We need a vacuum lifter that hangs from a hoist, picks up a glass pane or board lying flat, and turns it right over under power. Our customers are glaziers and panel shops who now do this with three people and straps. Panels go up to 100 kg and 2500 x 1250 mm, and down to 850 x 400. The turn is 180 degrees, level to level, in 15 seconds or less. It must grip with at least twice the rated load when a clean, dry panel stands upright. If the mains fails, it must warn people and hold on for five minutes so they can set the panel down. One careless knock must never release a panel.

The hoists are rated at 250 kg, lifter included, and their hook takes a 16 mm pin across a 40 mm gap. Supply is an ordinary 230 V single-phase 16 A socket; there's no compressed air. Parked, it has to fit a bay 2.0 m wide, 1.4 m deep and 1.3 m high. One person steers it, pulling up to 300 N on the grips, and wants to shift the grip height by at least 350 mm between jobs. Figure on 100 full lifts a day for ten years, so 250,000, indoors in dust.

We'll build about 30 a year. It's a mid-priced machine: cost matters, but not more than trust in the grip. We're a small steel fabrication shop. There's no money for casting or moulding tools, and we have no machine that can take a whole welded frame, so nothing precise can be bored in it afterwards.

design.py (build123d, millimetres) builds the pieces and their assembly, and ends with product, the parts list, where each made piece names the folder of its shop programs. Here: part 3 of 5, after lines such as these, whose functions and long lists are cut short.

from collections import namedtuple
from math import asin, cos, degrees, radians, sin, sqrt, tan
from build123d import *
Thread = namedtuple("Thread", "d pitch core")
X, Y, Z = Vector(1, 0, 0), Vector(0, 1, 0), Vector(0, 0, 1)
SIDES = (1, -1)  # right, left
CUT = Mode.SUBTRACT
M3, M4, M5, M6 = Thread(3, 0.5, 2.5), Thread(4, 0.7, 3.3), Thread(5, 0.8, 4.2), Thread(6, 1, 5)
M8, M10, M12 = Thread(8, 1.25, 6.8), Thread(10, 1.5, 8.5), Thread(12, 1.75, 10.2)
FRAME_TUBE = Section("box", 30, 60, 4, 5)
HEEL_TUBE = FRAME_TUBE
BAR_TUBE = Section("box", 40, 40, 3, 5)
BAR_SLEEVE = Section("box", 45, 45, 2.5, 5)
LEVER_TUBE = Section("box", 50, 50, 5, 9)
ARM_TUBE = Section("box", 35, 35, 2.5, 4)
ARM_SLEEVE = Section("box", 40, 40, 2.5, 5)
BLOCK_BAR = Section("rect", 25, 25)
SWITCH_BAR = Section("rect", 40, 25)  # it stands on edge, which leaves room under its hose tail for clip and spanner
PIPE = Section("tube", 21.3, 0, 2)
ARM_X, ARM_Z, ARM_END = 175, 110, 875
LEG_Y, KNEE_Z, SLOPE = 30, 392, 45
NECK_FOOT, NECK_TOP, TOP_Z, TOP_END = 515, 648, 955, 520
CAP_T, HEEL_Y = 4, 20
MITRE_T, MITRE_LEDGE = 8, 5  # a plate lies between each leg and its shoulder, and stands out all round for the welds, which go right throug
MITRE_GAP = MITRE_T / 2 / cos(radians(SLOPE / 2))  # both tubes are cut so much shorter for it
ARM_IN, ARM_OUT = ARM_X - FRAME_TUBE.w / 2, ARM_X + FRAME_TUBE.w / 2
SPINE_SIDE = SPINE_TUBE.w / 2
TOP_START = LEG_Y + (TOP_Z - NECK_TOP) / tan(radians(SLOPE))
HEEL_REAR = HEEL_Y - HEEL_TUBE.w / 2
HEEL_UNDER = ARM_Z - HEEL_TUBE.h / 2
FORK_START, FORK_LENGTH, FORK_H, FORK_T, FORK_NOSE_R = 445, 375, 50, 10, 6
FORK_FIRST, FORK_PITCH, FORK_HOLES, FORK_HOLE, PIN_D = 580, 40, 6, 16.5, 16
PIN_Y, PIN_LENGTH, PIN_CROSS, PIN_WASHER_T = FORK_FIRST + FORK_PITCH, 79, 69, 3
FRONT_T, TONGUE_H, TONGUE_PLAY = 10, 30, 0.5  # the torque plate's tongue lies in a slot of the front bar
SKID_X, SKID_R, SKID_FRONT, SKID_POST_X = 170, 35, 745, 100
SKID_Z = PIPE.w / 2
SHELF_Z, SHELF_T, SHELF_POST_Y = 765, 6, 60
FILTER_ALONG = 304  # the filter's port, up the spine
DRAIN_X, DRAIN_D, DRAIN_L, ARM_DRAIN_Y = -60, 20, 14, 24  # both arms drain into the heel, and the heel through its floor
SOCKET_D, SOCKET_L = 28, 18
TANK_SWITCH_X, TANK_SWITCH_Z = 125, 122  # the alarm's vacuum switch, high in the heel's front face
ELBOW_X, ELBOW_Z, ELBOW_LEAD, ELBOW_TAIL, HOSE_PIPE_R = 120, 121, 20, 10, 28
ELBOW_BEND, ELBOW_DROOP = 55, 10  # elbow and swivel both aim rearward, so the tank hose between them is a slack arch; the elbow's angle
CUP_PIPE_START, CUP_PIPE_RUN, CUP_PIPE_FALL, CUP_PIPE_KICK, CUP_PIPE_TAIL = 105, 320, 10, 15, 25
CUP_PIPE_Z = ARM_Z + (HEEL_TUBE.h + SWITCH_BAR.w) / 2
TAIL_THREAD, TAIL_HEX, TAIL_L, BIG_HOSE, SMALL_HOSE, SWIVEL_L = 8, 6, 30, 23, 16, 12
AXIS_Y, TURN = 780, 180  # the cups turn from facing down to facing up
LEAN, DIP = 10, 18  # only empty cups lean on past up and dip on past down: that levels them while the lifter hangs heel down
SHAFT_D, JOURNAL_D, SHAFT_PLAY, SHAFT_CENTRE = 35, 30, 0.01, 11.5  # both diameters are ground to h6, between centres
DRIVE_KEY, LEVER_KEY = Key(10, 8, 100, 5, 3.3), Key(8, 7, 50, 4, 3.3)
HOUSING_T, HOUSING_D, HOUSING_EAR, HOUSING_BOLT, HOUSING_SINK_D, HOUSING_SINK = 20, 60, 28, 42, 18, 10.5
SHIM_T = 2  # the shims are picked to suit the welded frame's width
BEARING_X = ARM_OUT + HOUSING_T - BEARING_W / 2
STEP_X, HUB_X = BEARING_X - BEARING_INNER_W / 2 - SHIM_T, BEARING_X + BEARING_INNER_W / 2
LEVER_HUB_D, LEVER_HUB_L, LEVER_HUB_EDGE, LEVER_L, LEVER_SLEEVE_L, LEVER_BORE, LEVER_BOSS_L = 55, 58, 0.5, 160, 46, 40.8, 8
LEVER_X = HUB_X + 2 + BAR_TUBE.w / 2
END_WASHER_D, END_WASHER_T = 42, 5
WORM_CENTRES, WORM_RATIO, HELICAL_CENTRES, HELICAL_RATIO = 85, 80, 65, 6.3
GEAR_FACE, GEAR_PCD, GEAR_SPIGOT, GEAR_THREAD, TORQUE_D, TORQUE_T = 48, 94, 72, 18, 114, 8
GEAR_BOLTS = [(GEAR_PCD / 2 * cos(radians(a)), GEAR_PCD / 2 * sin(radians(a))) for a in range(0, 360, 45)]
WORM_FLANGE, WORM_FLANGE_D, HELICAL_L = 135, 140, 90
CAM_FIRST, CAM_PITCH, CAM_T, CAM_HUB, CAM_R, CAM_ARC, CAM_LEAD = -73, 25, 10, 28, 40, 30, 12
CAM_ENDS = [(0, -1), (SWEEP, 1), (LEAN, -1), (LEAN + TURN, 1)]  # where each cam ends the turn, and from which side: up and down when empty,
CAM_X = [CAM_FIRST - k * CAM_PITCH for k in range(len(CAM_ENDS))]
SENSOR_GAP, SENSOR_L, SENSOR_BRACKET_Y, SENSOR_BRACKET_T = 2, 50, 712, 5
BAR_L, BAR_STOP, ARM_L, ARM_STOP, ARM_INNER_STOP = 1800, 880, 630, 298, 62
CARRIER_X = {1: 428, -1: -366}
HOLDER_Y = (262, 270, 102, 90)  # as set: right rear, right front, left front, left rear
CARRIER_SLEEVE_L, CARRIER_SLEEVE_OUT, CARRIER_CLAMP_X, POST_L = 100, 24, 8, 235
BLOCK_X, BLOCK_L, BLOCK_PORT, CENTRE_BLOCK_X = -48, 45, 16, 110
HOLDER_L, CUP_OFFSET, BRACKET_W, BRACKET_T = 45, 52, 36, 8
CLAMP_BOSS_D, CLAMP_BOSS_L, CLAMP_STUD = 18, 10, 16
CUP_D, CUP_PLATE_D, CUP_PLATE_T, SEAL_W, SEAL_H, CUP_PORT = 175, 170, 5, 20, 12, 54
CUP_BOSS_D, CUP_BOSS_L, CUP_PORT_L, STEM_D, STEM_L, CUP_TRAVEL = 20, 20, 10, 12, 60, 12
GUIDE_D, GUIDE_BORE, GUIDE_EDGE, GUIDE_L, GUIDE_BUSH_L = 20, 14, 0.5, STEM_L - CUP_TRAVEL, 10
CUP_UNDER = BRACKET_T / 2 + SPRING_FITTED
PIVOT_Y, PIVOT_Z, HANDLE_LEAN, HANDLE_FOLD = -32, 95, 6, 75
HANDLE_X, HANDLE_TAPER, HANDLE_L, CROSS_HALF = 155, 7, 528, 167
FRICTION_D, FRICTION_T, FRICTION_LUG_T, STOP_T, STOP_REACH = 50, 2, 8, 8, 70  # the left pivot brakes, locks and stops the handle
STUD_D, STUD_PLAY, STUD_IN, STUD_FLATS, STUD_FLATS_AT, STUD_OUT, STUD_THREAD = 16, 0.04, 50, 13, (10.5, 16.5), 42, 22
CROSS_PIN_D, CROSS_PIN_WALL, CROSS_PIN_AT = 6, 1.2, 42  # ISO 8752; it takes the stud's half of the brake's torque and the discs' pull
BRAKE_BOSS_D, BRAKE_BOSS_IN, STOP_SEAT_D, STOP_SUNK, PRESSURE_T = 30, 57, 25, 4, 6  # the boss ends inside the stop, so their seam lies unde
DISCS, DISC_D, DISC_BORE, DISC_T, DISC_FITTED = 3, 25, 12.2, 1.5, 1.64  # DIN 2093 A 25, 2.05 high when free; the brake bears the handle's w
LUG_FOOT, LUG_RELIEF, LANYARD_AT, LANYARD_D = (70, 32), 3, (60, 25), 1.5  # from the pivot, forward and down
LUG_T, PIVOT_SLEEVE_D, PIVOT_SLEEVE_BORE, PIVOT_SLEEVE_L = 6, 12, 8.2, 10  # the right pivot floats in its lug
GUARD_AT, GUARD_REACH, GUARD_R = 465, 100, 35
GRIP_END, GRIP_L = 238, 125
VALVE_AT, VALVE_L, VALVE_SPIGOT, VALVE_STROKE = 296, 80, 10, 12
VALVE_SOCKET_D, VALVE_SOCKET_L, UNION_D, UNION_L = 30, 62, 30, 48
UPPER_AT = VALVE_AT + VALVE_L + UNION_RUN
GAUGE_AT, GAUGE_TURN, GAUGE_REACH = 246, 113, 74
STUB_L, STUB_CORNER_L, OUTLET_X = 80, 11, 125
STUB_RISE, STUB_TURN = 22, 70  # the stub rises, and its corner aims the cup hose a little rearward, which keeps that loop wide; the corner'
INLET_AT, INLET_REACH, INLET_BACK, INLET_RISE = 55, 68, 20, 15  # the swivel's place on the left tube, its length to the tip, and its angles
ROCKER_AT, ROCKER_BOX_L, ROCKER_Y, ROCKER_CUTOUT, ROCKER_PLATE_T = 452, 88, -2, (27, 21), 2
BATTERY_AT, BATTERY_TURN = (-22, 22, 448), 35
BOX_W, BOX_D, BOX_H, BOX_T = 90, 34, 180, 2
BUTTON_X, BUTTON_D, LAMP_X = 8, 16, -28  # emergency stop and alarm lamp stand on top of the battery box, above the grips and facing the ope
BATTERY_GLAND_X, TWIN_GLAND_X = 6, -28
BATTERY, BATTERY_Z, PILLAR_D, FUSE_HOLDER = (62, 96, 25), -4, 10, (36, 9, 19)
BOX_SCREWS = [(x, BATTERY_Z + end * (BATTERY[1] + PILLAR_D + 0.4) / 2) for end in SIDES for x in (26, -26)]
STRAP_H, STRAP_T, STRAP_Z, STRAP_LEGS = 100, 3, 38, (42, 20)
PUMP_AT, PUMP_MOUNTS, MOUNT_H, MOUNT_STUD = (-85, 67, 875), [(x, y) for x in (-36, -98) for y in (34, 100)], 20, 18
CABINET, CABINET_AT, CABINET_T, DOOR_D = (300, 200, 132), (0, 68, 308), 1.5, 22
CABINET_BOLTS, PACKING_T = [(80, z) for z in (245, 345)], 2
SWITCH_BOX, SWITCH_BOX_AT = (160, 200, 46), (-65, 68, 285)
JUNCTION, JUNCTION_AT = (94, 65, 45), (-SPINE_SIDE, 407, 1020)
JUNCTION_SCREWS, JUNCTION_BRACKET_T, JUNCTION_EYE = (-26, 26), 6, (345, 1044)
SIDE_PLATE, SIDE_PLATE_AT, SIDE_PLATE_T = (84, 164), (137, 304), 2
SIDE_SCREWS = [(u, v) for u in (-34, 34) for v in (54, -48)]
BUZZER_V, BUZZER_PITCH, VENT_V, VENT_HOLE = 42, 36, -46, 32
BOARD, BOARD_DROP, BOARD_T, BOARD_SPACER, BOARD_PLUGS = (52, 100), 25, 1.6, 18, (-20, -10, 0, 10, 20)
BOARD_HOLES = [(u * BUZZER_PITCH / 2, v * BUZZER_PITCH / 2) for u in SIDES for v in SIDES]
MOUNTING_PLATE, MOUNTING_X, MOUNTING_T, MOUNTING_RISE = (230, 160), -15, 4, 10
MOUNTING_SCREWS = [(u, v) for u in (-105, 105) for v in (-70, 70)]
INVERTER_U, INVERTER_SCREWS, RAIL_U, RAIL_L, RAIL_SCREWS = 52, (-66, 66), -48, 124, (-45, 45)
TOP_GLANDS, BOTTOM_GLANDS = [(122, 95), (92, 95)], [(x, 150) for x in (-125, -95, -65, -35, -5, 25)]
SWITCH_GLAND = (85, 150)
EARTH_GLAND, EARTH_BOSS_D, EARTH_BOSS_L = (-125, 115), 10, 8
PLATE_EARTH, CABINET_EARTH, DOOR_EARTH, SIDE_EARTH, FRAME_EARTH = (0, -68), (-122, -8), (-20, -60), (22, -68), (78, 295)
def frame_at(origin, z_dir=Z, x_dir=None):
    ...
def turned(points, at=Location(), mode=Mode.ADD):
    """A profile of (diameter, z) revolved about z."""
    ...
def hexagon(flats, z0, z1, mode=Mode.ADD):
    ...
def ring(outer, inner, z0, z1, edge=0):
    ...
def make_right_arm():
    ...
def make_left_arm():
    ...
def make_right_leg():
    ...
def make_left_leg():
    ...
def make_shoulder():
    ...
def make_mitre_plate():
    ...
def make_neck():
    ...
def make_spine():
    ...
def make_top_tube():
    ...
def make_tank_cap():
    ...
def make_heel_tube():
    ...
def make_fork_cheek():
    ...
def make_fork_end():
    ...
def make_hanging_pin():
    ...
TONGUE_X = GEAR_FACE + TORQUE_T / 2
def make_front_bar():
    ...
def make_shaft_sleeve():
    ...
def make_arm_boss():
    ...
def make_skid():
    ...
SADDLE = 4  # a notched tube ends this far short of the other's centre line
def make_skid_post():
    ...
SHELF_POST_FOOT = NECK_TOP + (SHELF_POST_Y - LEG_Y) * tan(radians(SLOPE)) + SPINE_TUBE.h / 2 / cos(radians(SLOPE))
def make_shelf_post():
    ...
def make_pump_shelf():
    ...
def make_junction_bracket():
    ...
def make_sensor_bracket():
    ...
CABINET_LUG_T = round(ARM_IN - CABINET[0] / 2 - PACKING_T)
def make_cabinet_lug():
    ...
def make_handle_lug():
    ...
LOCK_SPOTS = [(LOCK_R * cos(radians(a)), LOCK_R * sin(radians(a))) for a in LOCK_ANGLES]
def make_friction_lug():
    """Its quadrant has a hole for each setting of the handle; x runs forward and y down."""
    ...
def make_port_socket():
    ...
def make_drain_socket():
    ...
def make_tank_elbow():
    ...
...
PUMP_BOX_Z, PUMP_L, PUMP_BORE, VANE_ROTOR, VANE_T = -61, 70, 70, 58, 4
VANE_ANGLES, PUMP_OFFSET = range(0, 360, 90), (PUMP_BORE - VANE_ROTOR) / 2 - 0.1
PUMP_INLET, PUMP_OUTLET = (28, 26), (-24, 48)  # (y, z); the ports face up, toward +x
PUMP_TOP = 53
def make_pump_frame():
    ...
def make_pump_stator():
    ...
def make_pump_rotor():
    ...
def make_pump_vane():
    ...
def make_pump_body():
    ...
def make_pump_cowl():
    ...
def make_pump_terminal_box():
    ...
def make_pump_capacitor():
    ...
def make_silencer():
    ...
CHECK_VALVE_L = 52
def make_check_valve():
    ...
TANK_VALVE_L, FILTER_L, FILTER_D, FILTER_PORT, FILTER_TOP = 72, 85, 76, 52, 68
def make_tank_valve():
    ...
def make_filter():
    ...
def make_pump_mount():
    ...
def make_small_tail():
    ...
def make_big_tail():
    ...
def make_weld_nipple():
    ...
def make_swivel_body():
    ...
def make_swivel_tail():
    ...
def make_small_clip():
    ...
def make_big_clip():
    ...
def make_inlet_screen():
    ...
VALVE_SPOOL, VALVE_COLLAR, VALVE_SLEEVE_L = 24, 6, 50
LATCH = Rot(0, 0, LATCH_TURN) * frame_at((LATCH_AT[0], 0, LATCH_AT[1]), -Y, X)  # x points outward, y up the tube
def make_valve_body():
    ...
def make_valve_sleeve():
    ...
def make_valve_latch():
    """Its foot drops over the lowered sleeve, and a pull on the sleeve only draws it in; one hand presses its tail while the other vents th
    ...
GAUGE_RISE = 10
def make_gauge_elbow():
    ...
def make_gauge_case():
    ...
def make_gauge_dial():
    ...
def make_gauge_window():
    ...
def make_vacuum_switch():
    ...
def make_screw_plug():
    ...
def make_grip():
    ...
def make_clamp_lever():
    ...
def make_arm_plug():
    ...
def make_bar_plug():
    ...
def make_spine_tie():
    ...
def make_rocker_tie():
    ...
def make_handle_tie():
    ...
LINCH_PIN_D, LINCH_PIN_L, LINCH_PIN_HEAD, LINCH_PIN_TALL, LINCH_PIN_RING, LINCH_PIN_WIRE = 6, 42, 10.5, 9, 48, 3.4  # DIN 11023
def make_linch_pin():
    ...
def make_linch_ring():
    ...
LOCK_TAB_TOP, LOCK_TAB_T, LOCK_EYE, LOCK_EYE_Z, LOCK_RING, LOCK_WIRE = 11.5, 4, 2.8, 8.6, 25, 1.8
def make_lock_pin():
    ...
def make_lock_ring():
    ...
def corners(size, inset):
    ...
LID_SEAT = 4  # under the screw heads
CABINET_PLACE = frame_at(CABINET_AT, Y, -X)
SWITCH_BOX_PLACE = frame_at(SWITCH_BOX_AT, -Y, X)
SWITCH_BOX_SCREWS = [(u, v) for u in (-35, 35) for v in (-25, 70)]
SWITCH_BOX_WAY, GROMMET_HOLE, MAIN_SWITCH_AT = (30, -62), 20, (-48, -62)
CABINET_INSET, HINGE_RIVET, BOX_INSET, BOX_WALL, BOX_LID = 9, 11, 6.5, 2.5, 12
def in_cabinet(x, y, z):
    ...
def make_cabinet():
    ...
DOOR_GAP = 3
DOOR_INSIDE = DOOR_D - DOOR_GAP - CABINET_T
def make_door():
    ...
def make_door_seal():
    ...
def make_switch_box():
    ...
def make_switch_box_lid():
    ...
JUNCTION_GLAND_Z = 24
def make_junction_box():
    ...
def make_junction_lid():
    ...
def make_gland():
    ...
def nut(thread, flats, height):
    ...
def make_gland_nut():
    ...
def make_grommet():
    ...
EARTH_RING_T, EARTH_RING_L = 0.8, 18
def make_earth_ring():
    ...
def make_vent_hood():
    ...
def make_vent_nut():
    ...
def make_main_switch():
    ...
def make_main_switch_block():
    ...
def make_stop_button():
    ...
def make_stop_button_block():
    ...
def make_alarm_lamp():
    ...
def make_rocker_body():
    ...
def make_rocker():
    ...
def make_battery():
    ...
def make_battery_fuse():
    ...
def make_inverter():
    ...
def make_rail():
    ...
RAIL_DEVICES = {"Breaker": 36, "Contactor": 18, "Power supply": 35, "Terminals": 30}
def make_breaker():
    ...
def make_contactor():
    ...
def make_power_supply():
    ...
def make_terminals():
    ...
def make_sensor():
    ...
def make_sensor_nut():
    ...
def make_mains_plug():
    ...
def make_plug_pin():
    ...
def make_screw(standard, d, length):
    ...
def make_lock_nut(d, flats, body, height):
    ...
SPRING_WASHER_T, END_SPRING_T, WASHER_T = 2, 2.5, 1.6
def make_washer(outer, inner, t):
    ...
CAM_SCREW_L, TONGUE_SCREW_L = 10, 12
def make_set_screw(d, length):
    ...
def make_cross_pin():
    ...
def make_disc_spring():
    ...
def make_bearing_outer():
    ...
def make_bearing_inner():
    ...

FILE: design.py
def make_guide_bush():
    with BuildPart() as bush:  # ISO 3547, drawn as pressed in
        ring(GUIDE_BORE + 0.04, STEM_D + 0.02, 0, GUIDE_BUSH_L, 0.3)
    return bush.part


def make_stem():
    with BuildPart() as stem:  # ISO 7379; the head bears on z = 0
        turned([(0, 9), (18, 9), (18, 0), (STEM_D - 0.03, 0), (STEM_D - 0.03, -STEM_L), (10, -STEM_L), (10, -STEM_L - 16), (0, -STEM_L - 16)])
        hexagon(6, 4, 9, CUT)
    return stem.part


def make_key(size):
    with BuildPart() as key:
        extrude(key_outline(size), size.h)
    return key.part


def make_board_spacer():
    with BuildPart() as spacer:
        nut(3, 5.5, BOARD_SPACER)
    return spacer.part


# ---------------------------------------------------------------- places

ENDS = (-1, 1)
CUPS = [(side, end) for side in SIDES for end in ENDS]
UP_SPINE = Vector(0, cos(radians(SLOPE)), sin(radians(SLOPE)))
SPINE_PLACE = frame_at((0, LEG_Y, NECK_TOP), UP_SPINE, X)
FILTER_PORT_PLACE = frame_at((SPINE_PLACE * Pos(-SPINE_SIDE, 0, FILTER_ALONG)).position, -X, Z)
FILTER_PLACE = FILTER_PORT_PLACE * Pos(0, 0, SOCKET_L + TANK_VALVE_L)
DRAIN = frame_at((DRAIN_X, HEEL_Y, HEEL_UNDER), -Z, X)
TANK_SOCKET = frame_at((TANK_SWITCH_X, HEEL_Y + HEEL_TUBE.w / 2, TANK_SWITCH_Z), Y, X)
VACUUM_SWITCH = TANK_SOCKET * Pos(0, 0, DRAIN_L)
ELBOW_PLACE = frame_at((ELBOW_X, HEEL_REAR, ELBOW_Z), -Z, -Y) * Rot(ELBOW_DROOP, 0, 0)
CUP_PIPE_PLACE = Pos(CUP_PIPE_START, HEEL_Y, CUP_PIPE_Z) * Rot(-CUP_PIPE_FALL, 0, 0)
SWITCH_BLOCK = frame_at((CUP_PIPE_START, HEEL_Y, CUP_PIPE_Z), -X, Z)
LOAD_SWITCH = SWITCH_BLOCK * frame_at((0, SWITCH_BAR.h / 2, BLOCK_PORT), Y, Z)
PIN_PLACE = frame_at((-SPINE_SIDE - FORK_T, PIN_Y, TOP_Z), X, Z)
LINCH_PIN = PIN_PLACE * frame_at((PIN_D / 2, 0, PIN_CROSS), X, Y)

AXIS = Vector(0, AXIS_Y, ARM_Z)
GEAR = frame_at(AXIS, X, -Z)
ON_AXIS = {side: frame_at(AXIS, X * side, Y) for side in SIDES}  # z points outward
WORM = frame_at(AXIS + Z * WORM_CENTRES, Y, -X)
HELICAL = WORM * Pos(0, 0, -WORM_FLANGE - HELICAL_L)
MOTOR = HELICAL * Pos(0, -HELICAL_CENTRES, 0)
MOTOR_BOX = MOTOR * frame_at((0, 72, MOTOR_BOX_Z), Y, X)
TURNING = Pos(AXIS) * Rot(LEAN, 0, 0)
ON_SHAFT = TURNING * frame_at((0, 0, 0), X, -Z)
BAR = TURNING * Pos(0, 0, LEVER_L)
CAMS = [frame_at(AXIS + X * x, X, -Y) * Rot(0, 0, end + side * CAM_LEAD) for x, (end, side) in zip(CAM_X, CAM_ENDS)]  # each lobe just reaches its sensor at its end of the turn, and covers it from there on
SENSORS = [frame_at((x + CAM_T / 2, AXIS_Y - CAM_R - SENSOR_GAP, ARM_Z), Y, X) for x in CAM_X]
CENTRE_BLOCK = BAR * frame_at((CENTRE_BLOCK_X, BAR_TUBE.w / 2, 0), Y, Z)
CARRIERS = {side: BAR * Pos(CARRIER_X[side], 0, 0) * Rot(0, 0, 90 - 90 * side) for side in SIDES}  # +x points outward
CARRIER_BLOCKS = {side: CARRIERS[side] * Pos(BLOCK_X, 0, BAR_SLEEVE.h / 2) for side in SIDES}
HOLDERS = [CARRIERS[side] * Pos(0, end * y, POST_L) for (side, end), y in zip(CUPS, HOLDER_Y)]
GUIDES = [holder * Pos(-CUP_OFFSET, 0, BRACKET_T / 2 - GUIDE_L) for holder in HOLDERS]
CUP_PLACES = [holder * Pos(-CUP_OFFSET, 0, CUP_UNDER) * Rot(0, 0, 90 * end) for holder, (_, end) in zip(HOLDERS, CUPS)]

# Each clamp: its place on the tube's centre line with z toward the lever, the tube, the sleeve
CLAMPS = [*((CARRIERS[side] * frame_at((CARRIER_CLAMP_X, 0, 0), -Z, Vector(-0.5, side, 0) if side > 0 else -X), BAR_TUBE, BAR_SLEEVE) for side in SIDES),
          *((holder * frame_at((0, 0, 0), -Z, lever), ARM_TUBE, ARM_SLEEVE) for holder, lever in zip(HOLDERS, (Vector(0.3, 1, 0), Vector(0.45, 1, 0), X, X))),
          *((BAR * frame_at((side * LEVER_X, 0, 0), Y, -X), BAR_TUBE, LEVER_TUBE) for side in SIDES)]

PIVOT = Vector(0, PIVOT_Y, PIVOT_Z)
HANDLE = Pos(PIVOT) * Rot(HANDLE_LEAN, 0, 0)
HANDLE_SIDE = {side: HANDLE * Rot(0, 0, 90 - 90 * side) * Pos(HANDLE_X, 0, 0) * Rot(0, -HANDLE_TAPER, 0) for side in SIDES}
VALVE = HANDLE_SIDE[1] * Pos(0, 0, VALVE_AT)
GAUGE_ELBOW = HANDLE_SIDE[1] * Pos(0, 0, GAUGE_AT) * Rot(0, 0, GAUGE_TURN)
GAUGE = GAUGE_ELBOW * Pos(GAUGE_REACH, 0, GAUGE_RISE + 6) * Rot(0, 0, -GAUGE_TURN)
SOCKET_PLUG = GAUGE_ELBOW * frame_at((-VALVE_SOCKET_D / 2, 0, 0), -X, Z)
OUTLET, INLET = HANDLE * Rot(-STUB_RISE, 0, 0) * frame_at((OUTLET_X, -STUB_SADDLE, 0), -Y, X), HANDLE_SIDE[-1] * frame_at(Z * INLET_AT + INLET_WAY * SADDLE, INLET_WAY, Z - INLET_WAY * INLET_WAY.Z)
CORNER, SWIVEL = OUTLET * Pos(0, 0, HOSE_STUB.length) * Rot(0, -STUB_TURN, 0), INLET * Pos(0, 0, SWIVEL_SOCKET.length)
ROCKER_PLACE = HANDLE_SIDE[1] * Pos(-(PIPE.w + ARM_TUBE.w) / 2, ROCKER_Y, ROCKER_AT)
ROCKER_TOP = ROCKER_PLACE * Pos(0, 0, ROCKER_BOX_L + ROCKER_PLATE_T)
BATTERY_BOX = HANDLE * Pos(BATTERY_AT) * Rot(0, 0, BATTERY_TURN)
STOP_BUTTON, LAMP = (BATTERY_BOX * Pos(x, 0, BOX_H / 2) for x in (BUTTON_X, LAMP_X))
PIVOTS = {side: frame_at(PIVOT + X * side * PIVOT_FACE, X * side, Y) for side in SIDES}
CROSS_PIN = PIVOTS[-1] * frame_at((-BRAKE_BOSS_D / 2, 0, -CROSS_PIN_AT), -X, Z)
PRESSURE_AT = 2 * FRICTION_T + FRICTION_LUG_T
DISC_STACK = PIVOTS[-1] * Pos(0, 0, PRESSURE_AT + PRESSURE_T)
QUADRANT = PIVOTS[-1] * Pos(0, 0, FRICTION_T + FRICTION_LUG_T)
LOCK_PIN, LANYARD_EYE = QUADRANT * Pos(*LOCK_SPOTS[0]), QUADRANT * Pos(*LANYARD_AT) * Rot(0, 0, 90)
LOCK_PULL = LOCK_PIN * Pos(0, 0, LOCK_EYE_Z)

PUMP = frame_at(PUMP_AT, -X, Z)
PUMP_BOX = PUMP * frame_at((0, -64, PUMP_BOX_Z), -Y, -X)
CHECK_VALVE = PUMP * frame_at((PUMP_TOP, *PUMP_INLET), X, Y)
JUNCTION_PLACE = frame_at(JUNCTION_AT, X, Y)
MOUNTING = CABINET_PLACE * Pos(-MOUNTING_X, 0, CABINET_T + MOUNTING_RISE)
INVERTER = MOUNTING * Pos(INVERTER_U, 0, MOUNTING_T)
RAIL = MOUNTING * Pos(RAIL_U, 0, MOUNTING_T)
ON_RAIL = {name: RAIL * Pos(sum(list(RAIL_DEVICES.values())[:k]) + k + width / 2 - RAIL_L / 2, 0, 0) for k, (name, width) in enumerate(RAIL_DEVICES.items())}
SIDE = frame_at((CABINET[0] / 2, *SIDE_PLATE_AT), X, Y)
BOARD_PLACE = SIDE * Pos(0, BUZZER_V, -BOARD_SPACER - BOARD_T)
MAIN_SWITCH = SWITCH_BOX_PLACE * Pos(*MAIN_SWITCH_AT, SWITCH_BOX[2] + BOX_LID)
PLUG = frame_at((49, 127, 759), Vector(0, 0.1, 1), X)
SPINE_TIES = [SPINE_PLACE * Pos(0, 0, 268), Pos(0, LEG_Y, 622), SPINE_PLACE * Pos(0, 0, 100)]
HANDLE_TIE, ROCKER_TIE = (HANDLE_SIDE[-1] * Pos(0, 0, z) for z in (228, 385))
OVER = Rot(180, 0, 0)
DOOR_PLACE = CABINET_PLACE * Pos(0, 0, CABINET[2] + DOOR_GAP)
GROMMET = SWITCH_BOX_PLACE * Pos(*SWITCH_BOX_WAY, -CABINET_T)
FUSE = BATTERY_BOX * frame_at((0, BOX_T - BOX_D / 2, BATTERY_Z - BATTERY[1] / 2 - 3 - FUSE_HOLDER[1] / 2), Y, X)

# The seats of the earth wires: mounting plate, cabinet, door, side plate, frame
EARTHS = [MOUNTING * Pos(*PLATE_EARTH, MOUNTING_T) * Rot(0, 0, 180), CABINET_PLACE * Pos(*CABINET_EARTH, CABINET_T + EARTH_BOSS_L) * Rot(0, 0, -90), DOOR_PLACE * Pos(*DOOR_EARTH, DOOR_INSIDE - EARTH_BOSS_L) * OVER * Rot(0, 0, 180),
          SIDE * Pos(*SIDE_EARTH, -EARTH_BOSS_L) * OVER * Rot(0, 0, 180), frame_at((-ARM_IN, *FRAME_EARTH), -X, Y)]

# Each gland: its seat, z outward, and the wall that it sits in
GLANDS = [*((frame_at((x, y, CABINET_AT[2] + CABINET[1] / 2), Z, Y), CABINET_T) for x, y in TOP_GLANDS),
          *((frame_at((x, y, CABINET_AT[2] - CABINET[1] / 2), -Z, Y), CABINET_T) for x, y in BOTTOM_GLANDS),
          *((JUNCTION_PLACE * frame_at((end * JUNCTION[0] / 2, 0, JUNCTION_GLAND_Z), X * end, Y), BOX_WALL) for end in ENDS),
          (ROCKER_PLACE * frame_at((-ARM_TUBE.w / 2, 0, ROCKER_GLAND_Z), -X, Z), ARM_TUBE.wall),
          (BATTERY_BOX * frame_at((BATTERY_GLAND_X, 0, -BOX_H / 2), -Z, Y), BOX_T),
          *((frame_at((x, y, CABINET_AT[2] - CABINET[1] / 2), -Z, Y), CABINET_T) for x, y in (EARTH_GLAND, SWITCH_GLAND)),
          (BATTERY_BOX * frame_at((TWIN_GLAND_X, 0, -BOX_H / 2), -Z, Y), BOX_T)]


def block_sides(place):
    return [place * frame_at((0, end * BLOCK_BAR.h / 2, BLOCK_PORT), Y * end, X) for end in ENDS]


SMALL_TAILS = [*(cup * frame_at((CUP_PORT, 0, -CUP_PORT_L), -Z, X) for cup in CUP_PLACES), *(place for side in SIDES for place in block_sides(CARRIER_BLOCKS[side]))]
BIG_TAILS = [*(CARRIER_BLOCKS[side] * Pos(0, 0, BLOCK_L) * Rot(0, 0, 90) for side in SIDES), CENTRE_BLOCK * Pos(0, 0, BLOCK_L),
             *(place * Rot(0, 0, -90 * end) for place, end in zip(block_sides(CENTRE_BLOCK), ENDS)), CHECK_VALVE * Pos(0, 0, CHECK_VALVE_L), FILTER_PLACE * frame_at((FILTER_TOP, 0, FILTER_PORT), X, Y),
             SWITCH_BLOCK * Pos(0, 0, BLOCK_L)]
WELD_NIPPLES = [CORNER * Pos(0, 0, STUB_CORNER_L) * Rot(0, 0, 180),
                ELBOW_PLACE * Pos(ELBOW_LEAD, HOSE_PIPE_R) * Rot(0, 0, ELBOW_BEND) * frame_at((ELBOW_TAIL, -HOSE_PIPE_R, 0), X, -Z),
                CUP_PIPE_PLACE * Pos(CUP_PIPE_X - CUP_PIPE_START - HOSE_PIPE_R, CUP_PIPE_RUN, 0) * Rot(0, 0, CUP_PIPE_KICK) * frame_at((HOSE_PIPE_R, CUP_PIPE_TAIL, 0), Y, -Z)]
# Hose spigots, each placed at its tip with z along the hose
SMALL_TIPS = [place * Pos(0, 0, TAIL_L) for place in SMALL_TAILS]
BIG_TIPS = [place * Pos(0, 0, TAIL_L) for place in (*BIG_TAILS, *WELD_NIPPLES, SWIVEL * Pos(0, 0, SWIVEL_L) * Rot(0, 0, 90))]

if __name__ == "__main__":
    shoulder, mitre_plate, tank_cap, cheek, skid_post, shaft_sleeve, arm_boss = make_shoulder(), make_mitre_plate(), make_tank_cap(), make_fork_cheek(), make_skid_post(), make_shaft_sleeve(), make_arm_boss()
    housing, bearing_outer, bearing_inner, cup_guide, guide_bush = make_bearing_housing(), make_bearing_outer(), make_bearing_inner(), make_cup_guide(), make_guide_bush()
    cabinet_lug, cam, lever_boss, cup_port = make_cabinet_lug(), make_cam(), make_lever_boss(), make_cup_port()
    lever_hub, lever_post, lever_sleeve, end_washer = make_lever_hub(), make_lever_post(), make_lever_sleeve(), make_end_washer()
    clamp_boss, clamp_lever, carrier_sleeve, carrier_post = make_clamp_boss(), make_clamp_lever(), make_carrier_sleeve(), make_carrier_post()
    cup_arm, carrier_block, holder_sleeve, cup_bracket = make_cup_arm(), make_carrier_block(), make_holder_sleeve(), make_cup_bracket()
    cup_plate, cup_boss, seal_ring, cup_face, spring, stem, screen = make_cup_plate(), make_cup_boss(), make_seal_ring(), make_cup_face(), make_cup_spring(), make_stem(), make_inlet_screen()
    weld_nipple, screw_plug, grip, earth_ring = make_weld_nipple(), make_screw_plug(), make_grip(), make_earth_ring()
    drain_socket, vacuum_switch = make_drain_socket(), make_vacuum_switch()
    facing, disc_spring = make_washer(FRICTION_D, STUD_D + 0.5, FRICTION_T), make_disc_spring()
    spring_washer, end_spring, shim, packing = make_washer(18, 8.4, SPRING_WASHER_T), make_washer(23, 10.5, END_SPRING_T), make_washer(42, JOURNAL_D + 0.1, SHIM_T), make_washer(22, 6.6, PACKING_T)
    motor_bearing, output_bearing, output_seal, worm_bearing, vane = make_motor_bearing(), make_output_bearing(), make_output_seal(), make_worm_bearing(), make_pump_vane()
    small_tail, big_tail, small_clip, big_clip = make_small_tail(), make_big_tail(), make_small_clip(), make_big_clip()
    gland, gland_nut, sensor, sensor_nut, mount, plug_pin = make_gland(), make_gland_nut(), make_sensor(), make_sensor_nut(), make_pump_mount(), make_plug_pin()
    arm_plug, bar_plug, set_screw, lever_key = make_arm_plug(), make_bar_plug(), make_set_screw(6, CAM_SCREW_L), make_key(LEVER_KEY)
    m3x6, m4x6, m4x8, m4x10, m4x12, m5x35, m5x40 = (make_screw("ISO7045", *size) for size in ((3, 6), (4, 6), (4, 8), (4, 10), (4, 12), (5, 35), (5, 40)))
    m6x20, m10x30 = (make_screw("ISO4762", *size) for size in ((6, 20), (10, 30)))
    m8x20, m8x25, m10x25 = (make_screw("ISO4017", *size) for size in ((8, 20), (8, 25), (10, 25)))
    m4_nut, m6_nut = make_lock_nut(4, 7, 3.2, 5), make_lock_nut(6, 10, 5.2, 7)
    board_spacer, pillar, strip, spine_tie = make_board_spacer(), make_box_pillar(), make_battery_strip(), make_spine_tie()
    assembly = Compound(children=[
        frame_at((ARM_X, LEG_Y, ARM_Z), Y, -X) * make_right_arm(),  # Right arm-1
        frame_at((-ARM_X, LEG_Y, ARM_Z), Y, -X) * make_left_arm(),  # Left arm-1
        Pos(ARM_X, LEG_Y, ARM_Z) * make_right_leg(),  # Right leg-1
        Pos(-ARM_X, LEG_Y, ARM_Z) * make_left_leg(),  # Left leg-1
        *[Pos(side * ARM_X, LEG_Y, KNEE_Z) * Rot(0, 0, 90 - 90 * side) * Rot(0, SLOPE - 90, 0) * Pos(0, 0, MITRE_GAP) * shoulder for side in SIDES],  # Shoulder
        *[Pos(side * ARM_X, LEG_Y, KNEE_Z) * Rot(0, -side * SLOPE / 2, 0) * Pos(0, 0, -MITRE_T / 2) * mitre_plate for side in SIDES],  # Mitre plate
        Pos(0, LEG_Y, NECK_FOOT) * make_neck(),  # Neck-1
        SPINE_PLACE * make_spine(),  # Spine-1
        frame_at((0, TOP_START, TOP_Z), Y, X) * make_top_tube(),  # Top tube-1
        *[place * tank_cap for place in (Pos(0, LEG_Y, NECK_FOOT - CAP_T), frame_at((0, TOP_END, TOP_Z), Y, X))],  # Tank cap
        frame_at((-ARM_IN, HEEL_Y, ARM_Z), X, Y) * make_heel_tube(),  # Heel tube-1
        *[frame_at((side * SPINE_SIDE, FORK_START, TOP_Z), X * side, Y) * cheek for side in SIDES],  # Fork cheek
        frame_at((0, FORK_START + FORK_LENGTH - FORK_T - 2, TOP_Z), Y, X) * make_fork_end(),  # Fork end-1
        PIN_PLACE * make_hanging_pin(),  # Hanging pin-1
        PIN_PLACE * Pos(0, 0, PIN_CROSS - LINCH_PIN_HEAD / 2 - PIN_WASHER_T - 0.1) * make_washer(30, 17, PIN_WASHER_T),  # Pin washer-1
        LINCH_PIN * make_linch_pin(),  # Linch pin-1
        LINCH_PIN * make_linch_ring(),  # Linch ring-1
        frame_at((0, ARM_END, ARM_Z), Y, X) * make_front_bar(),  # Front bar-1
        *[place * Pos(0, 0, ARM_IN) * shaft_sleeve for place in ON_AXIS.values()],  # Shaft sleeve
        *[place * Pos(*bolt, ARM_IN) * arm_boss for place in ON_AXIS.values() for bolt in HOUSING_BOLTS],  # Arm boss
        frame_at((SKID_X, SKID_FRONT, ARM_Z - FRAME_TUBE.h / 2), X, -Z) * Rot(180, 0, 0) * make_skid(),  # Skid-1
        *[Pos(side * SKID_POST_X, HEEL_Y, SKID_Z + SADDLE) * skid_post for side in SIDES],  # Skid post
        Pos(0, SHELF_POST_Y, SHELF_POST_FOOT) * make_shelf_post(),  # Shelf post-1
        Pos(0, 0, SHELF_Z - SHELF_T) * make_pump_shelf(),  # Pump shelf-1

        frame_at((-SPINE_SIDE - JUNCTION_BRACKET_T, 0, 0), X, Y) * make_junction_bracket(),  # Junction bracket-1
        frame_at((-ARM_IN, SENSOR_BRACKET_Y + SENSOR_BRACKET_T, ARM_Z), -Y, X) * make_sensor_bracket(),  # Sensor bracket-1
        *[frame_at((x, 0, 0), X, Y) * cabinet_lug for x in (ARM_IN - CABINET_LUG_T, -ARM_IN)],  # Cabinet lug
        PIVOTS[1] * Pos(0, 0, (PIVOT_SLEEVE_L - LUG_T) / 2) * make_handle_lug(),  # Handle lug-1
        PIVOTS[-1] * Pos(0, 0, FRICTION_T) * make_friction_lug(),  # Friction lug-1
        FILTER_PORT_PLACE * make_port_socket(),  # Port socket-1
        DRAIN * drain_socket,  # Drain socket-1
        TANK_SOCKET * drain_socket,  # Switch socket-1
        ELBOW_PLACE * make_tank_elbow(),  # Tank elbow-1
        CUP_PIPE_PLACE * make_cup_pipe(),  # Cup pipe-1
        SWITCH_BLOCK * make_switch_block(),  # Switch block-1
        *[place * weld_nipple for place in WELD_NIPPLES],  # Weld nipple
        VACUUM_SWITCH * vacuum_switch,  # Vacuum switch-1
        LOAD_SWITCH * vacuum_switch,  # Load switch-1
        DRAIN * Pos(0, 0, DRAIN_L) * screw_plug,  # Drain plug-1

        GEAR * make_worm_housing(),  # Worm housing-1
        ON_SHAFT * make_worm_wheel(),  # Worm wheel-1
        WORM * make_worm(),  # Worm-1
        *[GEAR * Pos(0, 0, side * 32 - 8) * output_bearing for side in SIDES],  # Output bearing
        *[GEAR * Rot(90 - 90 * side, 0, 0) * Pos(0, 0, 42) * output_seal for side in SIDES],  # Output seal
        *[WORM * Rot(90 + 90 * side, 0, 0) * Pos(0, 0, -WORM_SEAT) * worm_bearing for side in SIDES],  # Worm bearing
        HELICAL * make_helical_housing(),  # Helical housing-1
        MOTOR * make_pinion(),  # Pinion-1
        MOTOR * make_motor_frame(),  # Motor frame-1
        MOTOR * make_motor_stator(),  # Motor stator-1
        MOTOR * make_motor_rotor(),  # Motor rotor-1
        *[MOTOR * Pos(0, 0, z) * motor_bearing for z in motor_bearings(TURN_MOTOR)],  # Motor bearing
        MOTOR * make_motor_brake(),  # Motor brake-1
        MOTOR * make_motor_cowl(),  # Motor cowl-1
        MOTOR_BOX * make_motor_terminal_box(),  # Motor terminal box-1
        ON_AXIS[1] * Pos(0, 0, GEAR_FACE) * make_torque_plate(),  # Torque plate-1
        Pos(TONGUE_X, ARM_END + FRONT_T / 2, ARM_Z + TONGUE_H / 2 + TONGUE_SCREW_L) * make_set_screw(5, TONGUE_SCREW_L),  # Tongue screw-1
        *[GEAR * Pos(x, y, GEAR_FACE + TORQUE_T) * spring_washer for x, y in GEAR_BOLTS],  # Gear washer
        *[GEAR * Pos(x, y, GEAR_FACE + TORQUE_T + SPRING_WASHER_T) * m8x25 for x, y in GEAR_BOLTS],  # Gear bolt
        ON_SHAFT * make_shaft(),  # Shaft-1
        ON_SHAFT * key_seat(*KEYWAYS[0]).location * make_key(DRIVE_KEY),  # Drive key-1
        *[ON_SHAFT * key_seat(*keyway).location * lever_key for keyway in KEYWAYS[1:]],  # Lever key
        *[place * Pos(0, 0, ARM_OUT) * housing for place in ON_AXIS.values()],  # Bearing housing
        *[place * Pos(*bolt, ARM_OUT + HOUSING_T - HOUSING_SINK) * m10x30 for place in ON_AXIS.values() for bolt in HOUSING_BOLTS],  # Housing screw
        *[place * Pos(0, 0, BEARING_X) * bearing_outer for place in ON_AXIS.values()],  # Bearing outer ring
        *[place * Pos(0, 0, BEARING_X) * bearing_inner for place in ON_AXIS.values()],  # Bearing inner ring
        *[place * Pos(0, 0, STEP_X) * shim for place in ON_AXIS.values()],  # Shim
        *[place * cam for place in CAMS],  # Cam
        *[place * frame_at((-(SHAFT_D - SHAFT_PLAY) / 2 - CAM_SCREW_L, 0, CAM_T / 2), -X, Z) * set_screw for place in CAMS],  # Cam screw
        *[place * sensor for place in SENSORS],  # End switch
        *[frame_at((x + CAM_T / 2, y, ARM_Z), Y, X) * sensor_nut for y in (SENSOR_BRACKET_Y - 4, SENSOR_BRACKET_Y + SENSOR_BRACKET_T) for x in CAM_X],  # End switch nut
        *[ON_SHAFT * Rot(90 - 90 * side, 0, 0) * Pos(0, 0, HUB_X) * lever_hub for side in SIDES],  # Lever hub
        *[TURNING * Pos(side * LEVER_X, 0, LEVER_POST_FOOT) * lever_post for side in SIDES],  # Lever post
        *[BAR * frame_at((side * LEVER_X - LEVER_SLEEVE_L / 2, 0, 0), X, Z) * lever_sleeve for side in SIDES],  # Lever sleeve
        *[place * Pos(0, 0, HUB_X + LEVER_HUB_L) * end_washer for place in ON_AXIS.values()],  # End washer
        *[place * Pos(0, 0, HUB_X + LEVER_HUB_L + END_WASHER_T) * end_spring for place in ON_AXIS.values()],  # End spring washer
        *[place * Pos(0, 0, HUB_X + LEVER_HUB_L + END_WASHER_T + END_SPRING_T) * m10x25 for place in ON_AXIS.values()],  # End bolt

        BAR * frame_at((-BAR_L / 2, 0, 0), X, Y) * make_crossbar(),  # Crossbar-1
        CENTRE_BLOCK * make_centre_block(),  # Centre block-1
        *[BAR * frame_at((side * BAR_L / 2, 0, 0), X * side, Y) * bar_plug for side in SIDES],  # Bar plug
        *[BAR * Pos(side * BAR_STOP, 0, BAR_TUBE.h / 2) * m5x40 for side in SIDES],  # Bar stop
        *[place * frame_at((CARRIER_SLEEVE_OUT - CARRIER_SLEEVE_L, 0, 0), X, Y) * carrier_sleeve for place in CARRIERS.values()],  # Carrier sleeve
        *[place * Pos(0, 0, BAR_SLEEVE.h / 2) * Rot(0, 0, 90 - 90 * side) * carrier_post for side, place in CARRIERS.items()],  # Carrier post
        *[place * frame_at((0, -ARM_L / 2, POST_L), Y, -X) * cup_arm for place in CARRIERS.values()],  # Cup arm
        *[place * carrier_block for place in CARRIER_BLOCKS.values()],  # Carrier block
        *[CARRIERS[side] * frame_at((0, end * ARM_L / 2, POST_L), Y * end, X) * arm_plug for side, end in CUPS],  # Arm plug
        *[CARRIERS[side] * Pos(0, end * ARM_INNER_STOP, POST_L - ARM_TUBE.h / 2) * OVER * m5x35 for side, end in CUPS],  # Inner stop
        *[CARRIERS[side] * Pos(0, end * ARM_STOP, POST_L - ARM_TUBE.h / 2) * OVER * m5x35 for side, end in CUPS],  # Outer stop
        *[place * frame_at((0, -HOLDER_L / 2, 0), Y, -X) * holder_sleeve for place in HOLDERS],  # Holder sleeve
        *[place * Pos(-CUP_OFFSET, 0, -BRACKET_T / 2) * cup_bracket for place in HOLDERS],  # Cup bracket
        *[place * cup_guide for place in GUIDES],  # Cup guide
        *[place * Pos(0, 0, z) * guide_bush for place in GUIDES for z in (GUIDE_EDGE, GUIDE_L - GUIDE_EDGE - GUIDE_BUSH_L)],  # Guide bush
        *[place * Pos(0, 0, sleeve.h / 2) * clamp_boss for place, _, sleeve in CLAMPS[:6]],  # Clamp boss
        *[place * Pos(0, 0, sleeve.h / 2) * lever_boss for place, _, sleeve in CLAMPS[6:]],  # Lever boss
        *[place * Pos(0, 0, tube.h / 2 + CLAMP_STUD) * clamp_lever for place, tube, _ in CLAMPS],  # Clamp lever
        *[place * cup_plate for place in CUP_PLACES],  # Cup plate
        *[place * Pos(0, 0, -CUP_BOSS_L) * cup_boss for place in CUP_PLACES],  # Cup boss
        *[place * Pos(CUP_PORT, 0, -CUP_PORT_L) * cup_port for place in CUP_PLACES],  # Cup port
        *[place * Pos(0, 0, CUP_PLATE_T) * seal_ring for place in CUP_PLACES],  # Seal ring
        *[place * Pos(0, 0, CUP_PLATE_T) * cup_face for place in CUP_PLACES],  # Cup face
        *[place * Pos(CUP_PORT, 0, CUP_PLATE_T) * screen for place in CUP_PLACES],  # Inlet screen
        *[place * Pos(-CUP_OFFSET, 0, BRACKET_T / 2) * spring for place in HOLDERS],  # Cup spring
        *[place * OVER * stem for place in GUIDES],  # Cup stem
        *[place * small_tail for place in SMALL_TAILS],  # Small tail
        *[place * big_tail for place in BIG_TAILS],  # Big tail
        *[place * Pos(0, 0, -11) * small_clip for place in SMALL_TIPS],  # Small clip
        *[place * Pos(0, 0, -11) * big_clip for place in BIG_TIPS],  # Big clip

        HANDLE * frame_at((-CROSS_LEFT, 0, 0), X, Y) * make_cross_tube(),  # Cross tube-1
        PIVOTS[1] * OVER * make_pivot_boss(),  # Pivot boss-1
        PIVOTS[-1] * OVER * make_brake_boss(),  # Brake boss-1
        PIVOTS[1] * make_pivot_sleeve(),  # Pivot sleeve-1
        PIVOTS[1] * Pos(0, 0, PIVOT_SLEEVE_L) * make_washer(16, 8.4, WASHER_T),  # Pivot washer-1
        PIVOTS[1] * Pos(0, 0, PIVOT_SLEEVE_L + WASHER_T) * m8x20,  # Pivot bolt-1
        PIVOTS[-1] * make_pivot_stud(),  # Pivot stud-1
        CROSS_PIN * make_cross_pin(),  # Cross pin-1
        *[PIVOTS[-1] * Pos(0, 0, z) * facing for z in (0, PRESSURE_AT - FRICTION_T)],  # Friction washer
        PIVOTS[-1] * Pos(0, 0, PRESSURE_AT) * make_pressure_plate(),  # Pressure plate-1
        *[DISC_STACK * Pos(0, 0, (k + k % 2) * DISC_FITTED) * Rot(180 * k, 0, 0) * disc_spring for k in range(DISCS)],  # Disc spring
        DISC_STACK * Pos(0, 0, DISCS * DISC_FITTED) * make_lock_nut(12, 18, 10.8, 14.4),  # Brake nut-1
        frame_at(PIVOT - X * PIVOT_FACE, X, Y) * make_handle_stop(),  # Handle stop-1
        LOCK_PIN * make_lock_pin(),  # Lock pin-1
        LOCK_PULL * Rot(-90, 0, 0) * Pos(0, 0, -LOCK_EYE_Z) * make_lock_ring(),  # Lock ring-1
        LANYARD_EYE * earth_ring,  # Lanyard eye-1
        LANYARD_EYE * Pos(0, 0, EARTH_RING_T) * m4x6,  # Lanyard screw-1
        HANDLE_SIDE[-1] * Pos(0, 0, SADDLE) * make_left_tube(),  # Left tube-1
        HANDLE_SIDE[1] * Pos(0, 0, SADDLE) * make_lower_tube(),  # Lower tube-1
        HANDLE_SIDE[1] * Pos(0, 0, UPPER_AT) * make_upper_tube(),  # Upper tube-1
        GAUGE_ELBOW * Pos(0, 0, VALVE_AT - VALVE_SOCKET_L - GAUGE_AT) * make_valve_socket(),  # Valve socket-1
        HANDLE * frame_at((-GUARD_X, -SADDLE, GUARD_AT * TAPER_COS), Z, -Y) * make_guard(),  # Guard-1
        HANDLE * frame_at((RIGHT_GRIP_IN, 0, GRIP_Z), X, Y) * make_right_grip_tube(),  # Right grip tube-1
        HANDLE * frame_at((-LEFT_GRIP_IN, 0, GRIP_Z), -X, Y) * make_left_grip_tube(),  # Left grip tube-1
        *[HANDLE * frame_at((side * (GRIP_END - GRIP_L), 0, GRIP_Z), X * side, Y) * grip for side in SIDES],  # Grip
        OUTLET * make_hose_stub(),  # Hose stub-1
        CORNER * make_stub_corner(),  # Stub corner-1
        INLET * make_swivel_socket(),  # Swivel socket-1
        SWIVEL * make_swivel_body(),  # Swivel body-1
        SWIVEL * make_swivel_tail(),  # Swivel tail-1
        VALVE * make_valve_body(),  # Valve body-1
        VALVE * Pos(0, 0, VALVE_COLLAR) * make_valve_sleeve(),  # Valve sleeve-1
        VALVE * LATCH * make_valve_latch(),  # Valve latch-1
        VALVE * Pos(0, 0, VALVE_L) * make_union(),  # Union-1
        GAUGE_ELBOW * make_gauge_elbow(),  # Gauge elbow-1
        SOCKET_PLUG * screw_plug,  # Socket plug-1
        GAUGE * make_gauge_case(),  # Gauge case-1
        GAUGE * make_gauge_dial(),  # Gauge dial-1
        GAUGE * make_gauge_window(),  # Gauge window-1
        ROCKER_PLACE * make_rocker_box(),  # Rocker box-1
        ROCKER_PLACE * Pos(0, 0, ROCKER_BOX_L) * make_rocker_plate(),  # Rocker plate-1
        ROCKER_PLACE * OVER * arm_plug,  # Rocker box plug-1
        ROCKER_TOP * make_rocker_body(),  # Rocker body-1
        ROCKER_TOP * make_rocker(),  # Rocker-1
        STOP_BUTTON * make_stop_button(),  # Stop button-1
        STOP_BUTTON * make_stop_button_block(),  # Stop contacts-1
        LAMP * make_alarm_lamp(),  # Alarm lamp-1
        LAMP * Pos(0, 0, -BOX_T) * OVER * sensor_nut,  # Lamp nut-1
        BATTERY_BOX * frame_at((0, -BOX_D / 2 - STRAP_T, STRAP_Z), Y, X) * make_battery_strap(),  # Battery strap-1
        BATTERY_BOX * frame_at((0, -BOX_D / 2, 0), Y, Z) * make_battery_cover(),  # Battery cover-1
        BATTERY_BOX * frame_at((0, BOX_D / 2, 0), -Y, X) * make_battery_case(),  # Battery case-1
        BATTERY_BOX * frame_at((0, BOX_T - BOX_D / 2, BATTERY_Z), Y, X) * make_battery(),  # Battery-1
        FUSE * make_battery_fuse(),  # Battery fuse-1
        BATTERY_BOX * frame_at((0, BOX_D / 2 - BOX_T, BATTERY_Z), -Y, X) * make_battery_pad(),  # Battery pad-1
        *[BATTERY_BOX * frame_at((side * BATTERY[0] / 2, BOX_T + 10 - BOX_D / 2, BATTERY_Z), X * side, Y) * strip for side in SIDES],  # Battery strip
        *[BATTERY_BOX * frame_at((x, BOX_T - BOX_D / 2, z), Y, X) * pillar for x, z in BOX_SCREWS],  # Box pillar
        *[BATTERY_BOX * frame_at((x, BOX_D / 2, z), Y, X) * m4x8 for x, z in BOX_SCREWS],  # Case screw

        PUMP * make_pump_frame(),  # Pump frame-1
        PUMP * make_pump_stator(),  # Pump stator-1
        PUMP * make_pump_rotor(),  # Pump rotor-1
        *[PUMP * Pos(0, 0, z) * motor_bearing for z in motor_bearings(PUMP_MOTOR)],  # Pump bearing
        *[PUMP * Rot(0, 0, a) * Pos(PUMP_BORE / 2 - PUMP_OFFSET * cos(radians(a)) - 0.9 * abs(sin(radians(a))) - 0.1, 0, 0) * vane for a in VANE_ANGLES],  # Pump vane
        PUMP * make_pump_body(),  # Pump body-1
        PUMP * make_pump_cowl(),  # Pump cowl-1
        PUMP_BOX * make_pump_terminal_box(),  # Pump terminal box-1
        PUMP * Rot(0, 0, -40) * Pos(MOTOR_D / 2 + 19, 0, -22) * OVER * make_pump_capacitor(),  # Pump capacitor-1
        PUMP * frame_at((PUMP_TOP, *PUMP_OUTLET), X, Y) * make_silencer(),  # Silencer-1
        CHECK_VALVE * make_check_valve(),  # Check valve-1
        *[Pos(x, y, SHELF_Z) * mount for x, y in PUMP_MOUNTS],  # Pump mount
        *[Pos(x, y, SHELF_Z + MOUNT_H + 5) * m6_nut for x, y in PUMP_MOUNTS],  # Mount nut
        *[Pos(x, y, SHELF_Z - SHELF_T) * OVER * m6_nut for x, y in PUMP_MOUNTS],  # Shelf nut
        FILTER_PORT_PLACE * Pos(0, 0, SOCKET_L) * make_tank_valve(),  # Tank valve-1
        FILTER_PLACE * make_filter(),  # Filter-1

        CABINET_PLACE * make_cabinet(),  # Cabinet-1
        CABINET_PLACE * Pos(0, 0, CABINET[2]) * make_door_seal(),  # Door seal-1
        DOOR_PLACE * make_door(),  # Door-1
        *[DOOR_PLACE * Pos(u, v, LID_SEAT) * m4x12 for u, v in corners(CABINET, CABINET_INSET)],  # Door screw
        *[frame_at((side * ARM_IN, y, z), X * side, Y) * m6x20 for side in SIDES for y, z in CABINET_BOLTS],  # Cabinet bolt
        *[frame_at((side * CABINET[0] / 2, y, z), X * side, Y) * packing for side in SIDES for y, z in CABINET_BOLTS],  # Packing washer
        *[frame_at((side * (CABINET[0] / 2 - CABINET_T), y, z), X * -side, Z) * m6_nut for side in SIDES for y, z in CABINET_BOLTS],  # Cabinet nut
        MOUNTING * make_mounting_plate(),  # Mounting plate-1
        *[MOUNTING * Pos(u, v, MOUNTING_T) * m4x10 for u, v in MOUNTING_SCREWS],  # Plate screw

        *[place * earth_ring for place in EARTHS],  # Earth ring
        *[place * Pos(0, 0, EARTH_RING_T) * m4x6 for place in EARTHS],  # Earth screw
        INVERTER * make_inverter(),  # Inverter-1
        *[INVERTER * Pos(0, v, 3) * m4x8 for v in INVERTER_SCREWS],  # Inverter screw
        RAIL * make_rail(),  # Rail-1
        *[RAIL * Pos(u, 0, 1) * m4x6 for u in RAIL_SCREWS],  # Rail screw
        ON_RAIL["Breaker"] * make_breaker(),  # Breaker-1
        ON_RAIL["Contactor"] * make_contactor(),  # Contactor-1
        ON_RAIL["Power supply"] * make_power_supply(),  # Power supply-1
        ON_RAIL["Terminals"] * make_terminals(),  # Terminals-1
        SIDE * make_side_plate(),  # Side plate-1
        SIDE * Pos(*SIDE_EARTH, -EARTH_BOSS_L) * make_earth_boss(),  # Earth boss-1
        *[SIDE * Pos(u, v, SIDE_PLATE_T) * m4x6 for u, v in SIDE_SCREWS],  # Side screw
        SIDE * Pos(0, VENT_V, SIDE_PLATE_T) * make_vent_hood(),  # Vent hood-1
        SIDE * Pos(0, VENT_V, 0) * OVER * make_vent_nut(),  # Vent nut-1
        BOARD_PLACE * make_alarm_board(),  # Alarm board-1
        *[BOARD_PLACE * Pos(u, v, BOARD_T) * board_spacer for u, v in BOARD_HOLES],  # Board spacer
        *[BOARD_PLACE * Pos(u, v, 0) * OVER * m3x6 for u, v in BOARD_HOLES],  # Board screw
        *[SIDE * Pos(u, BUZZER_V + v, SIDE_PLATE_T) * m3x6 for u, v in BOARD_HOLES],  # Spacer screw
        SWITCH_BOX_PLACE * make_switch_box(),  # Switch box-1
        GROMMET * make_grommet(),  # Grommet-1
        *[SWITCH_BOX_PLACE * Pos(u, v, BOX_WALL) * m4x10 for u, v in SWITCH_BOX_SCREWS],  # Switch box screw
        *[SWITCH_BOX_PLACE * Pos(u, v, -CABINET_T) * OVER * m4_nut for u, v in SWITCH_BOX_SCREWS],  # Switch box nut
        SWITCH_BOX_PLACE * Pos(0, 0, SWITCH_BOX[2]) * make_switch_box_lid(),  # Switch box lid-1
        *[SWITCH_BOX_PLACE * Pos(u, v, SWITCH_BOX[2] + LID_SEAT) * m4x12 for u, v in corners(SWITCH_BOX, BOX_INSET)],  # Lid screw
        MAIN_SWITCH * make_main_switch(),  # Main switch-1
        MAIN_SWITCH * make_main_switch_block(),  # Main contacts-1
        JUNCTION_PLACE * make_junction_box(),  # Junction box-1
        *[JUNCTION_PLACE * Pos(u, 0, BOX_WALL) * m4x8 for u in JUNCTION_SCREWS],  # Junction screw
        JUNCTION_PLACE * Pos(0, 0, JUNCTION[2]) * make_junction_lid(),  # Junction lid-1
        *[JUNCTION_PLACE * Pos(u, v, JUNCTION[2] + LID_SEAT) * m4x12 for u, v in corners(JUNCTION, BOX_INSET)],  # Junction lid screw
        *[place * gland for place, _ in GLANDS],  # Gland
        *[place * Pos(0, 0, -wall) * OVER * gland_nut for place, wall in GLANDS],  # Gland nut
        *[place * spine_tie for place in SPINE_TIES],  # Spine tie
        HANDLE_TIE * make_handle_tie(),  # Handle tie-1
        ROCKER_TIE * make_rocker_tie(),  # Rocker tie-1
        PLUG * make_mains_plug(),  # Mains plug-1
        *[PLUG * Pos(side * 9.5, 0, 0) * plug_pin for side in SIDES],  # Plug pin
    ])

    RED, ZINC, S235, S355 = "#c8321e paint", "zinc steel", "mild steel S235", "structural steel S355"

    def copy(name, *numbers):
        return [f"{name}-{n}" for n in numbers or (1,)]

    def every(name, count):
        return copy(name, *range(1, count + 1))

    def ones(*names):
        return [f"{name}-1" for name in names]

    def made(material, finish, *names):
        return {name: {"folder": name.lower().replace(" ", "_"), "material": material, "finish": finish} for name in names}

    def bought(what, material, finish, grams, *threads, **more):
        return {"bought": what, "material": material, "finish": finish, "grams": grams, **({"threads": list(threads)} if threads else {}), **more}

    def thread(male, size, start, end):
        start, end = (list(p) if isinstance(p, (tuple, Vector)) else [0, 0, p] for p in (start, end))
        return {"male": male, "d": size.d, "pitch": size.pitch, "from": start, "to": end}

    def posts(size, inset):
        return [thread(False, M4, (u, v, size[2]), (u, v, size[2] - 12)) for u, v in corners(size, inset)]

    def standard(what, *names):
        return {name: {"bought": what} for name in names}

    def spot(place, x=0, y=0, z=0):
        return [round(v, 3) for v in (place * Pos(x, y, z)).position]

    def way(place, direction=Z):
        return [round(v, 5) for v in (place * Pos(direction)).position - place.position]

    GEARMOTOR = "helical-worm reducer 504:1, 550 Nm at 2.7 rpm, size 85, hollow shaft 35, with brake motor IEC 71, 0.37 kW, 230 V"
    VACUUM_PUMP = "dry rotary vane vacuum pump 8 m3/h, motor 230 V 0.37 kW single phase with thermal cut-out"
    SLIDE_VALVE, VACUUM_GAUGE = "hand slide valve 3/2, G1/2, with sprung safety latch", "back-entry vacuum gauge 63, -1 to 0 bar, G1/4"
    ROCKER, MAINS_PLUG, DOOR = "rocker switch (on)-off-(on), 24 V 1 A", "earthed mains plug 230 V 16 A, moulded on its coiled lead", "cabinet door 300 x 200 with gasket and earth boss"
    LINCH = "linch pin 6 x 42, shaft up to 28, DIN 11023"
    DETENT = "detent pin 8 x 20 with ring, stainless, 30 kN double shear"
    SPHERICAL = "spherical plain bearing GE 30 UK-2RS, 30 x 47 x 22, maintenance-free, ISO 12240-1"
    SWIVEL_TAIL = "swivel hose tail G3/8, hose 15, sealed for vacuum"
    GREY, BLACK, ALUMINIUM = "#d9d8c8 paint", "black plastic", "aluminium"
    M16_SWITCH, M22, M32 = Thread(BUTTON_D, 1, 15), Thread(22, 1, 21), Thread(VENT_HOLE, 1.5, 30.5)
    side_middle = in_cabinet(CABINET[0] / 2, *SIDE_PLATE_AT)

    pieces = {
        **made(S355, RED, "Right arm", "Left arm", "Right leg", "Left leg", "Shoulder", "Mitre plate", "Neck", "Spine", "Top tube", "Heel tube", "Fork cheek", "Fork end", "Front bar", "Torque plate", "Lever hub", "Lever post", "Lever sleeve",
               "Shaft sleeve", "Arm boss", "Bearing housing", "Friction lug", "Cross tube", "Pivot boss", "Brake boss", "Handle stop", "Left tube", "Lower tube", "Upper tube", "Union", "Swivel socket"),
        **made(S235, RED, "Tank cap", "Skid", "Skid post", "Shelf post", "Pump shelf", "Junction bracket", "Sensor bracket", "Cabinet lug", "Handle lug", "Port socket", "Drain socket", "Tank elbow",
               "Cup pipe", "Switch block", "Cup plate", "Cup boss", "Cup port", "Valve socket", "Guard", "Right grip tube",
               "Left grip tube", "Hose stub", "Stub corner", "Rocker box", "Rocker plate", "Battery strap", "Box pillar", "Lever boss"),
        "Switch socket": {"folder": "drain_socket", "material": S235, "finish": RED},
        **made(S355, ZINC, "Crossbar", "Carrier sleeve", "Carrier post", "Cup arm", "Holder sleeve", "Pressure plate"),
        **made(S235, ZINC, "Centre block", "Carrier block", "Cup bracket", "Cup guide", "Clamp boss", "Cam", "End washer", "Pivot sleeve"),
        **made("steel DC01", RED, "Battery cover", "Battery case"),
        **made("steel DC01", GREY, "Side plate"),
        **made(S235, GREY, "Earth boss"),
        **made("galvanised steel DX51D", ZINC, "Mounting plate"),
        **made("steel C45", "blackened steel", "Shaft"),
        **made("steel C45", ZINC, "Hanging pin", "Pivot stud"),
        **made("foam", "#e8834e rubber", "Seal ring"),
        **made("rubber NBR", "#45464c rubber", "Cup face"),
        **made("foam", "black rubber", "Battery pad", "Battery strip"),
        **made("spring steel", ZINC, "Cup spring"),
        **made("FR4", "green", "Alarm board"),

        "Worm housing": bought(GEARMOTOR, ALUMINIUM, "#b3aea0 paint", 4300, *(thread(False, M8, (x, y, GEAR_FACE), (x, y, GEAR_FACE - GEAR_THREAD)) for x, y in GEAR_BOLTS)),
        "Worm wheel": bought(GEARMOTOR, "phosphor bronze", "blackened steel", 3500),
        "Worm": bought(GEARMOTOR, "case-hardening steel 16MnCr5", "steel", 1600),
        "Output bearing": bought(GEARMOTOR, "bearing steel 100Cr6", "steel", 260),
        "Output seal": bought(GEARMOTOR, "rubber NBR", "black rubber", 14),
        "Worm bearing": bought(GEARMOTOR, "bearing steel 100Cr6", "steel", 130),
        "Helical housing": bought(GEARMOTOR, ALUMINIUM, "#b3aea0 paint", 1300),
        "Pinion": bought(GEARMOTOR, "case-hardening steel 16MnCr5", "steel", 65),
        "Motor frame": bought(GEARMOTOR, ALUMINIUM, ALUMINIUM, 1500),
        "Motor stator": bought(GEARMOTOR, "electrical steel M400-50A", "copper", 2900),
        "Motor rotor": bought(GEARMOTOR, "steel C45", "steel", 1700),
        "Motor bearing": bought(GEARMOTOR, "bearing steel 100Cr6", "steel", 45),
        "Motor brake": bought(GEARMOTOR, S235, "blackened steel", 1000),
        "Motor cowl": bought(GEARMOTOR, "steel DC01", "#1e2024 paint", 220),
        "Motor terminal box": bought(GEARMOTOR, ALUMINIUM, "#c9c9cc paint", 250),
        "Pump frame": bought(VACUUM_PUMP, ALUMINIUM, ALUMINIUM, 1600),
        "Pump stator": bought(VACUUM_PUMP, "electrical steel M400-50A", "copper", 2700),
        "Pump rotor": bought(VACUUM_PUMP, "steel C45", "steel", 2200),
        "Pump bearing": bought(VACUUM_PUMP, "bearing steel 100Cr6", "steel", 45),
        "Pump vane": bought(VACUUM_PUMP, "graphite", "black", 7),
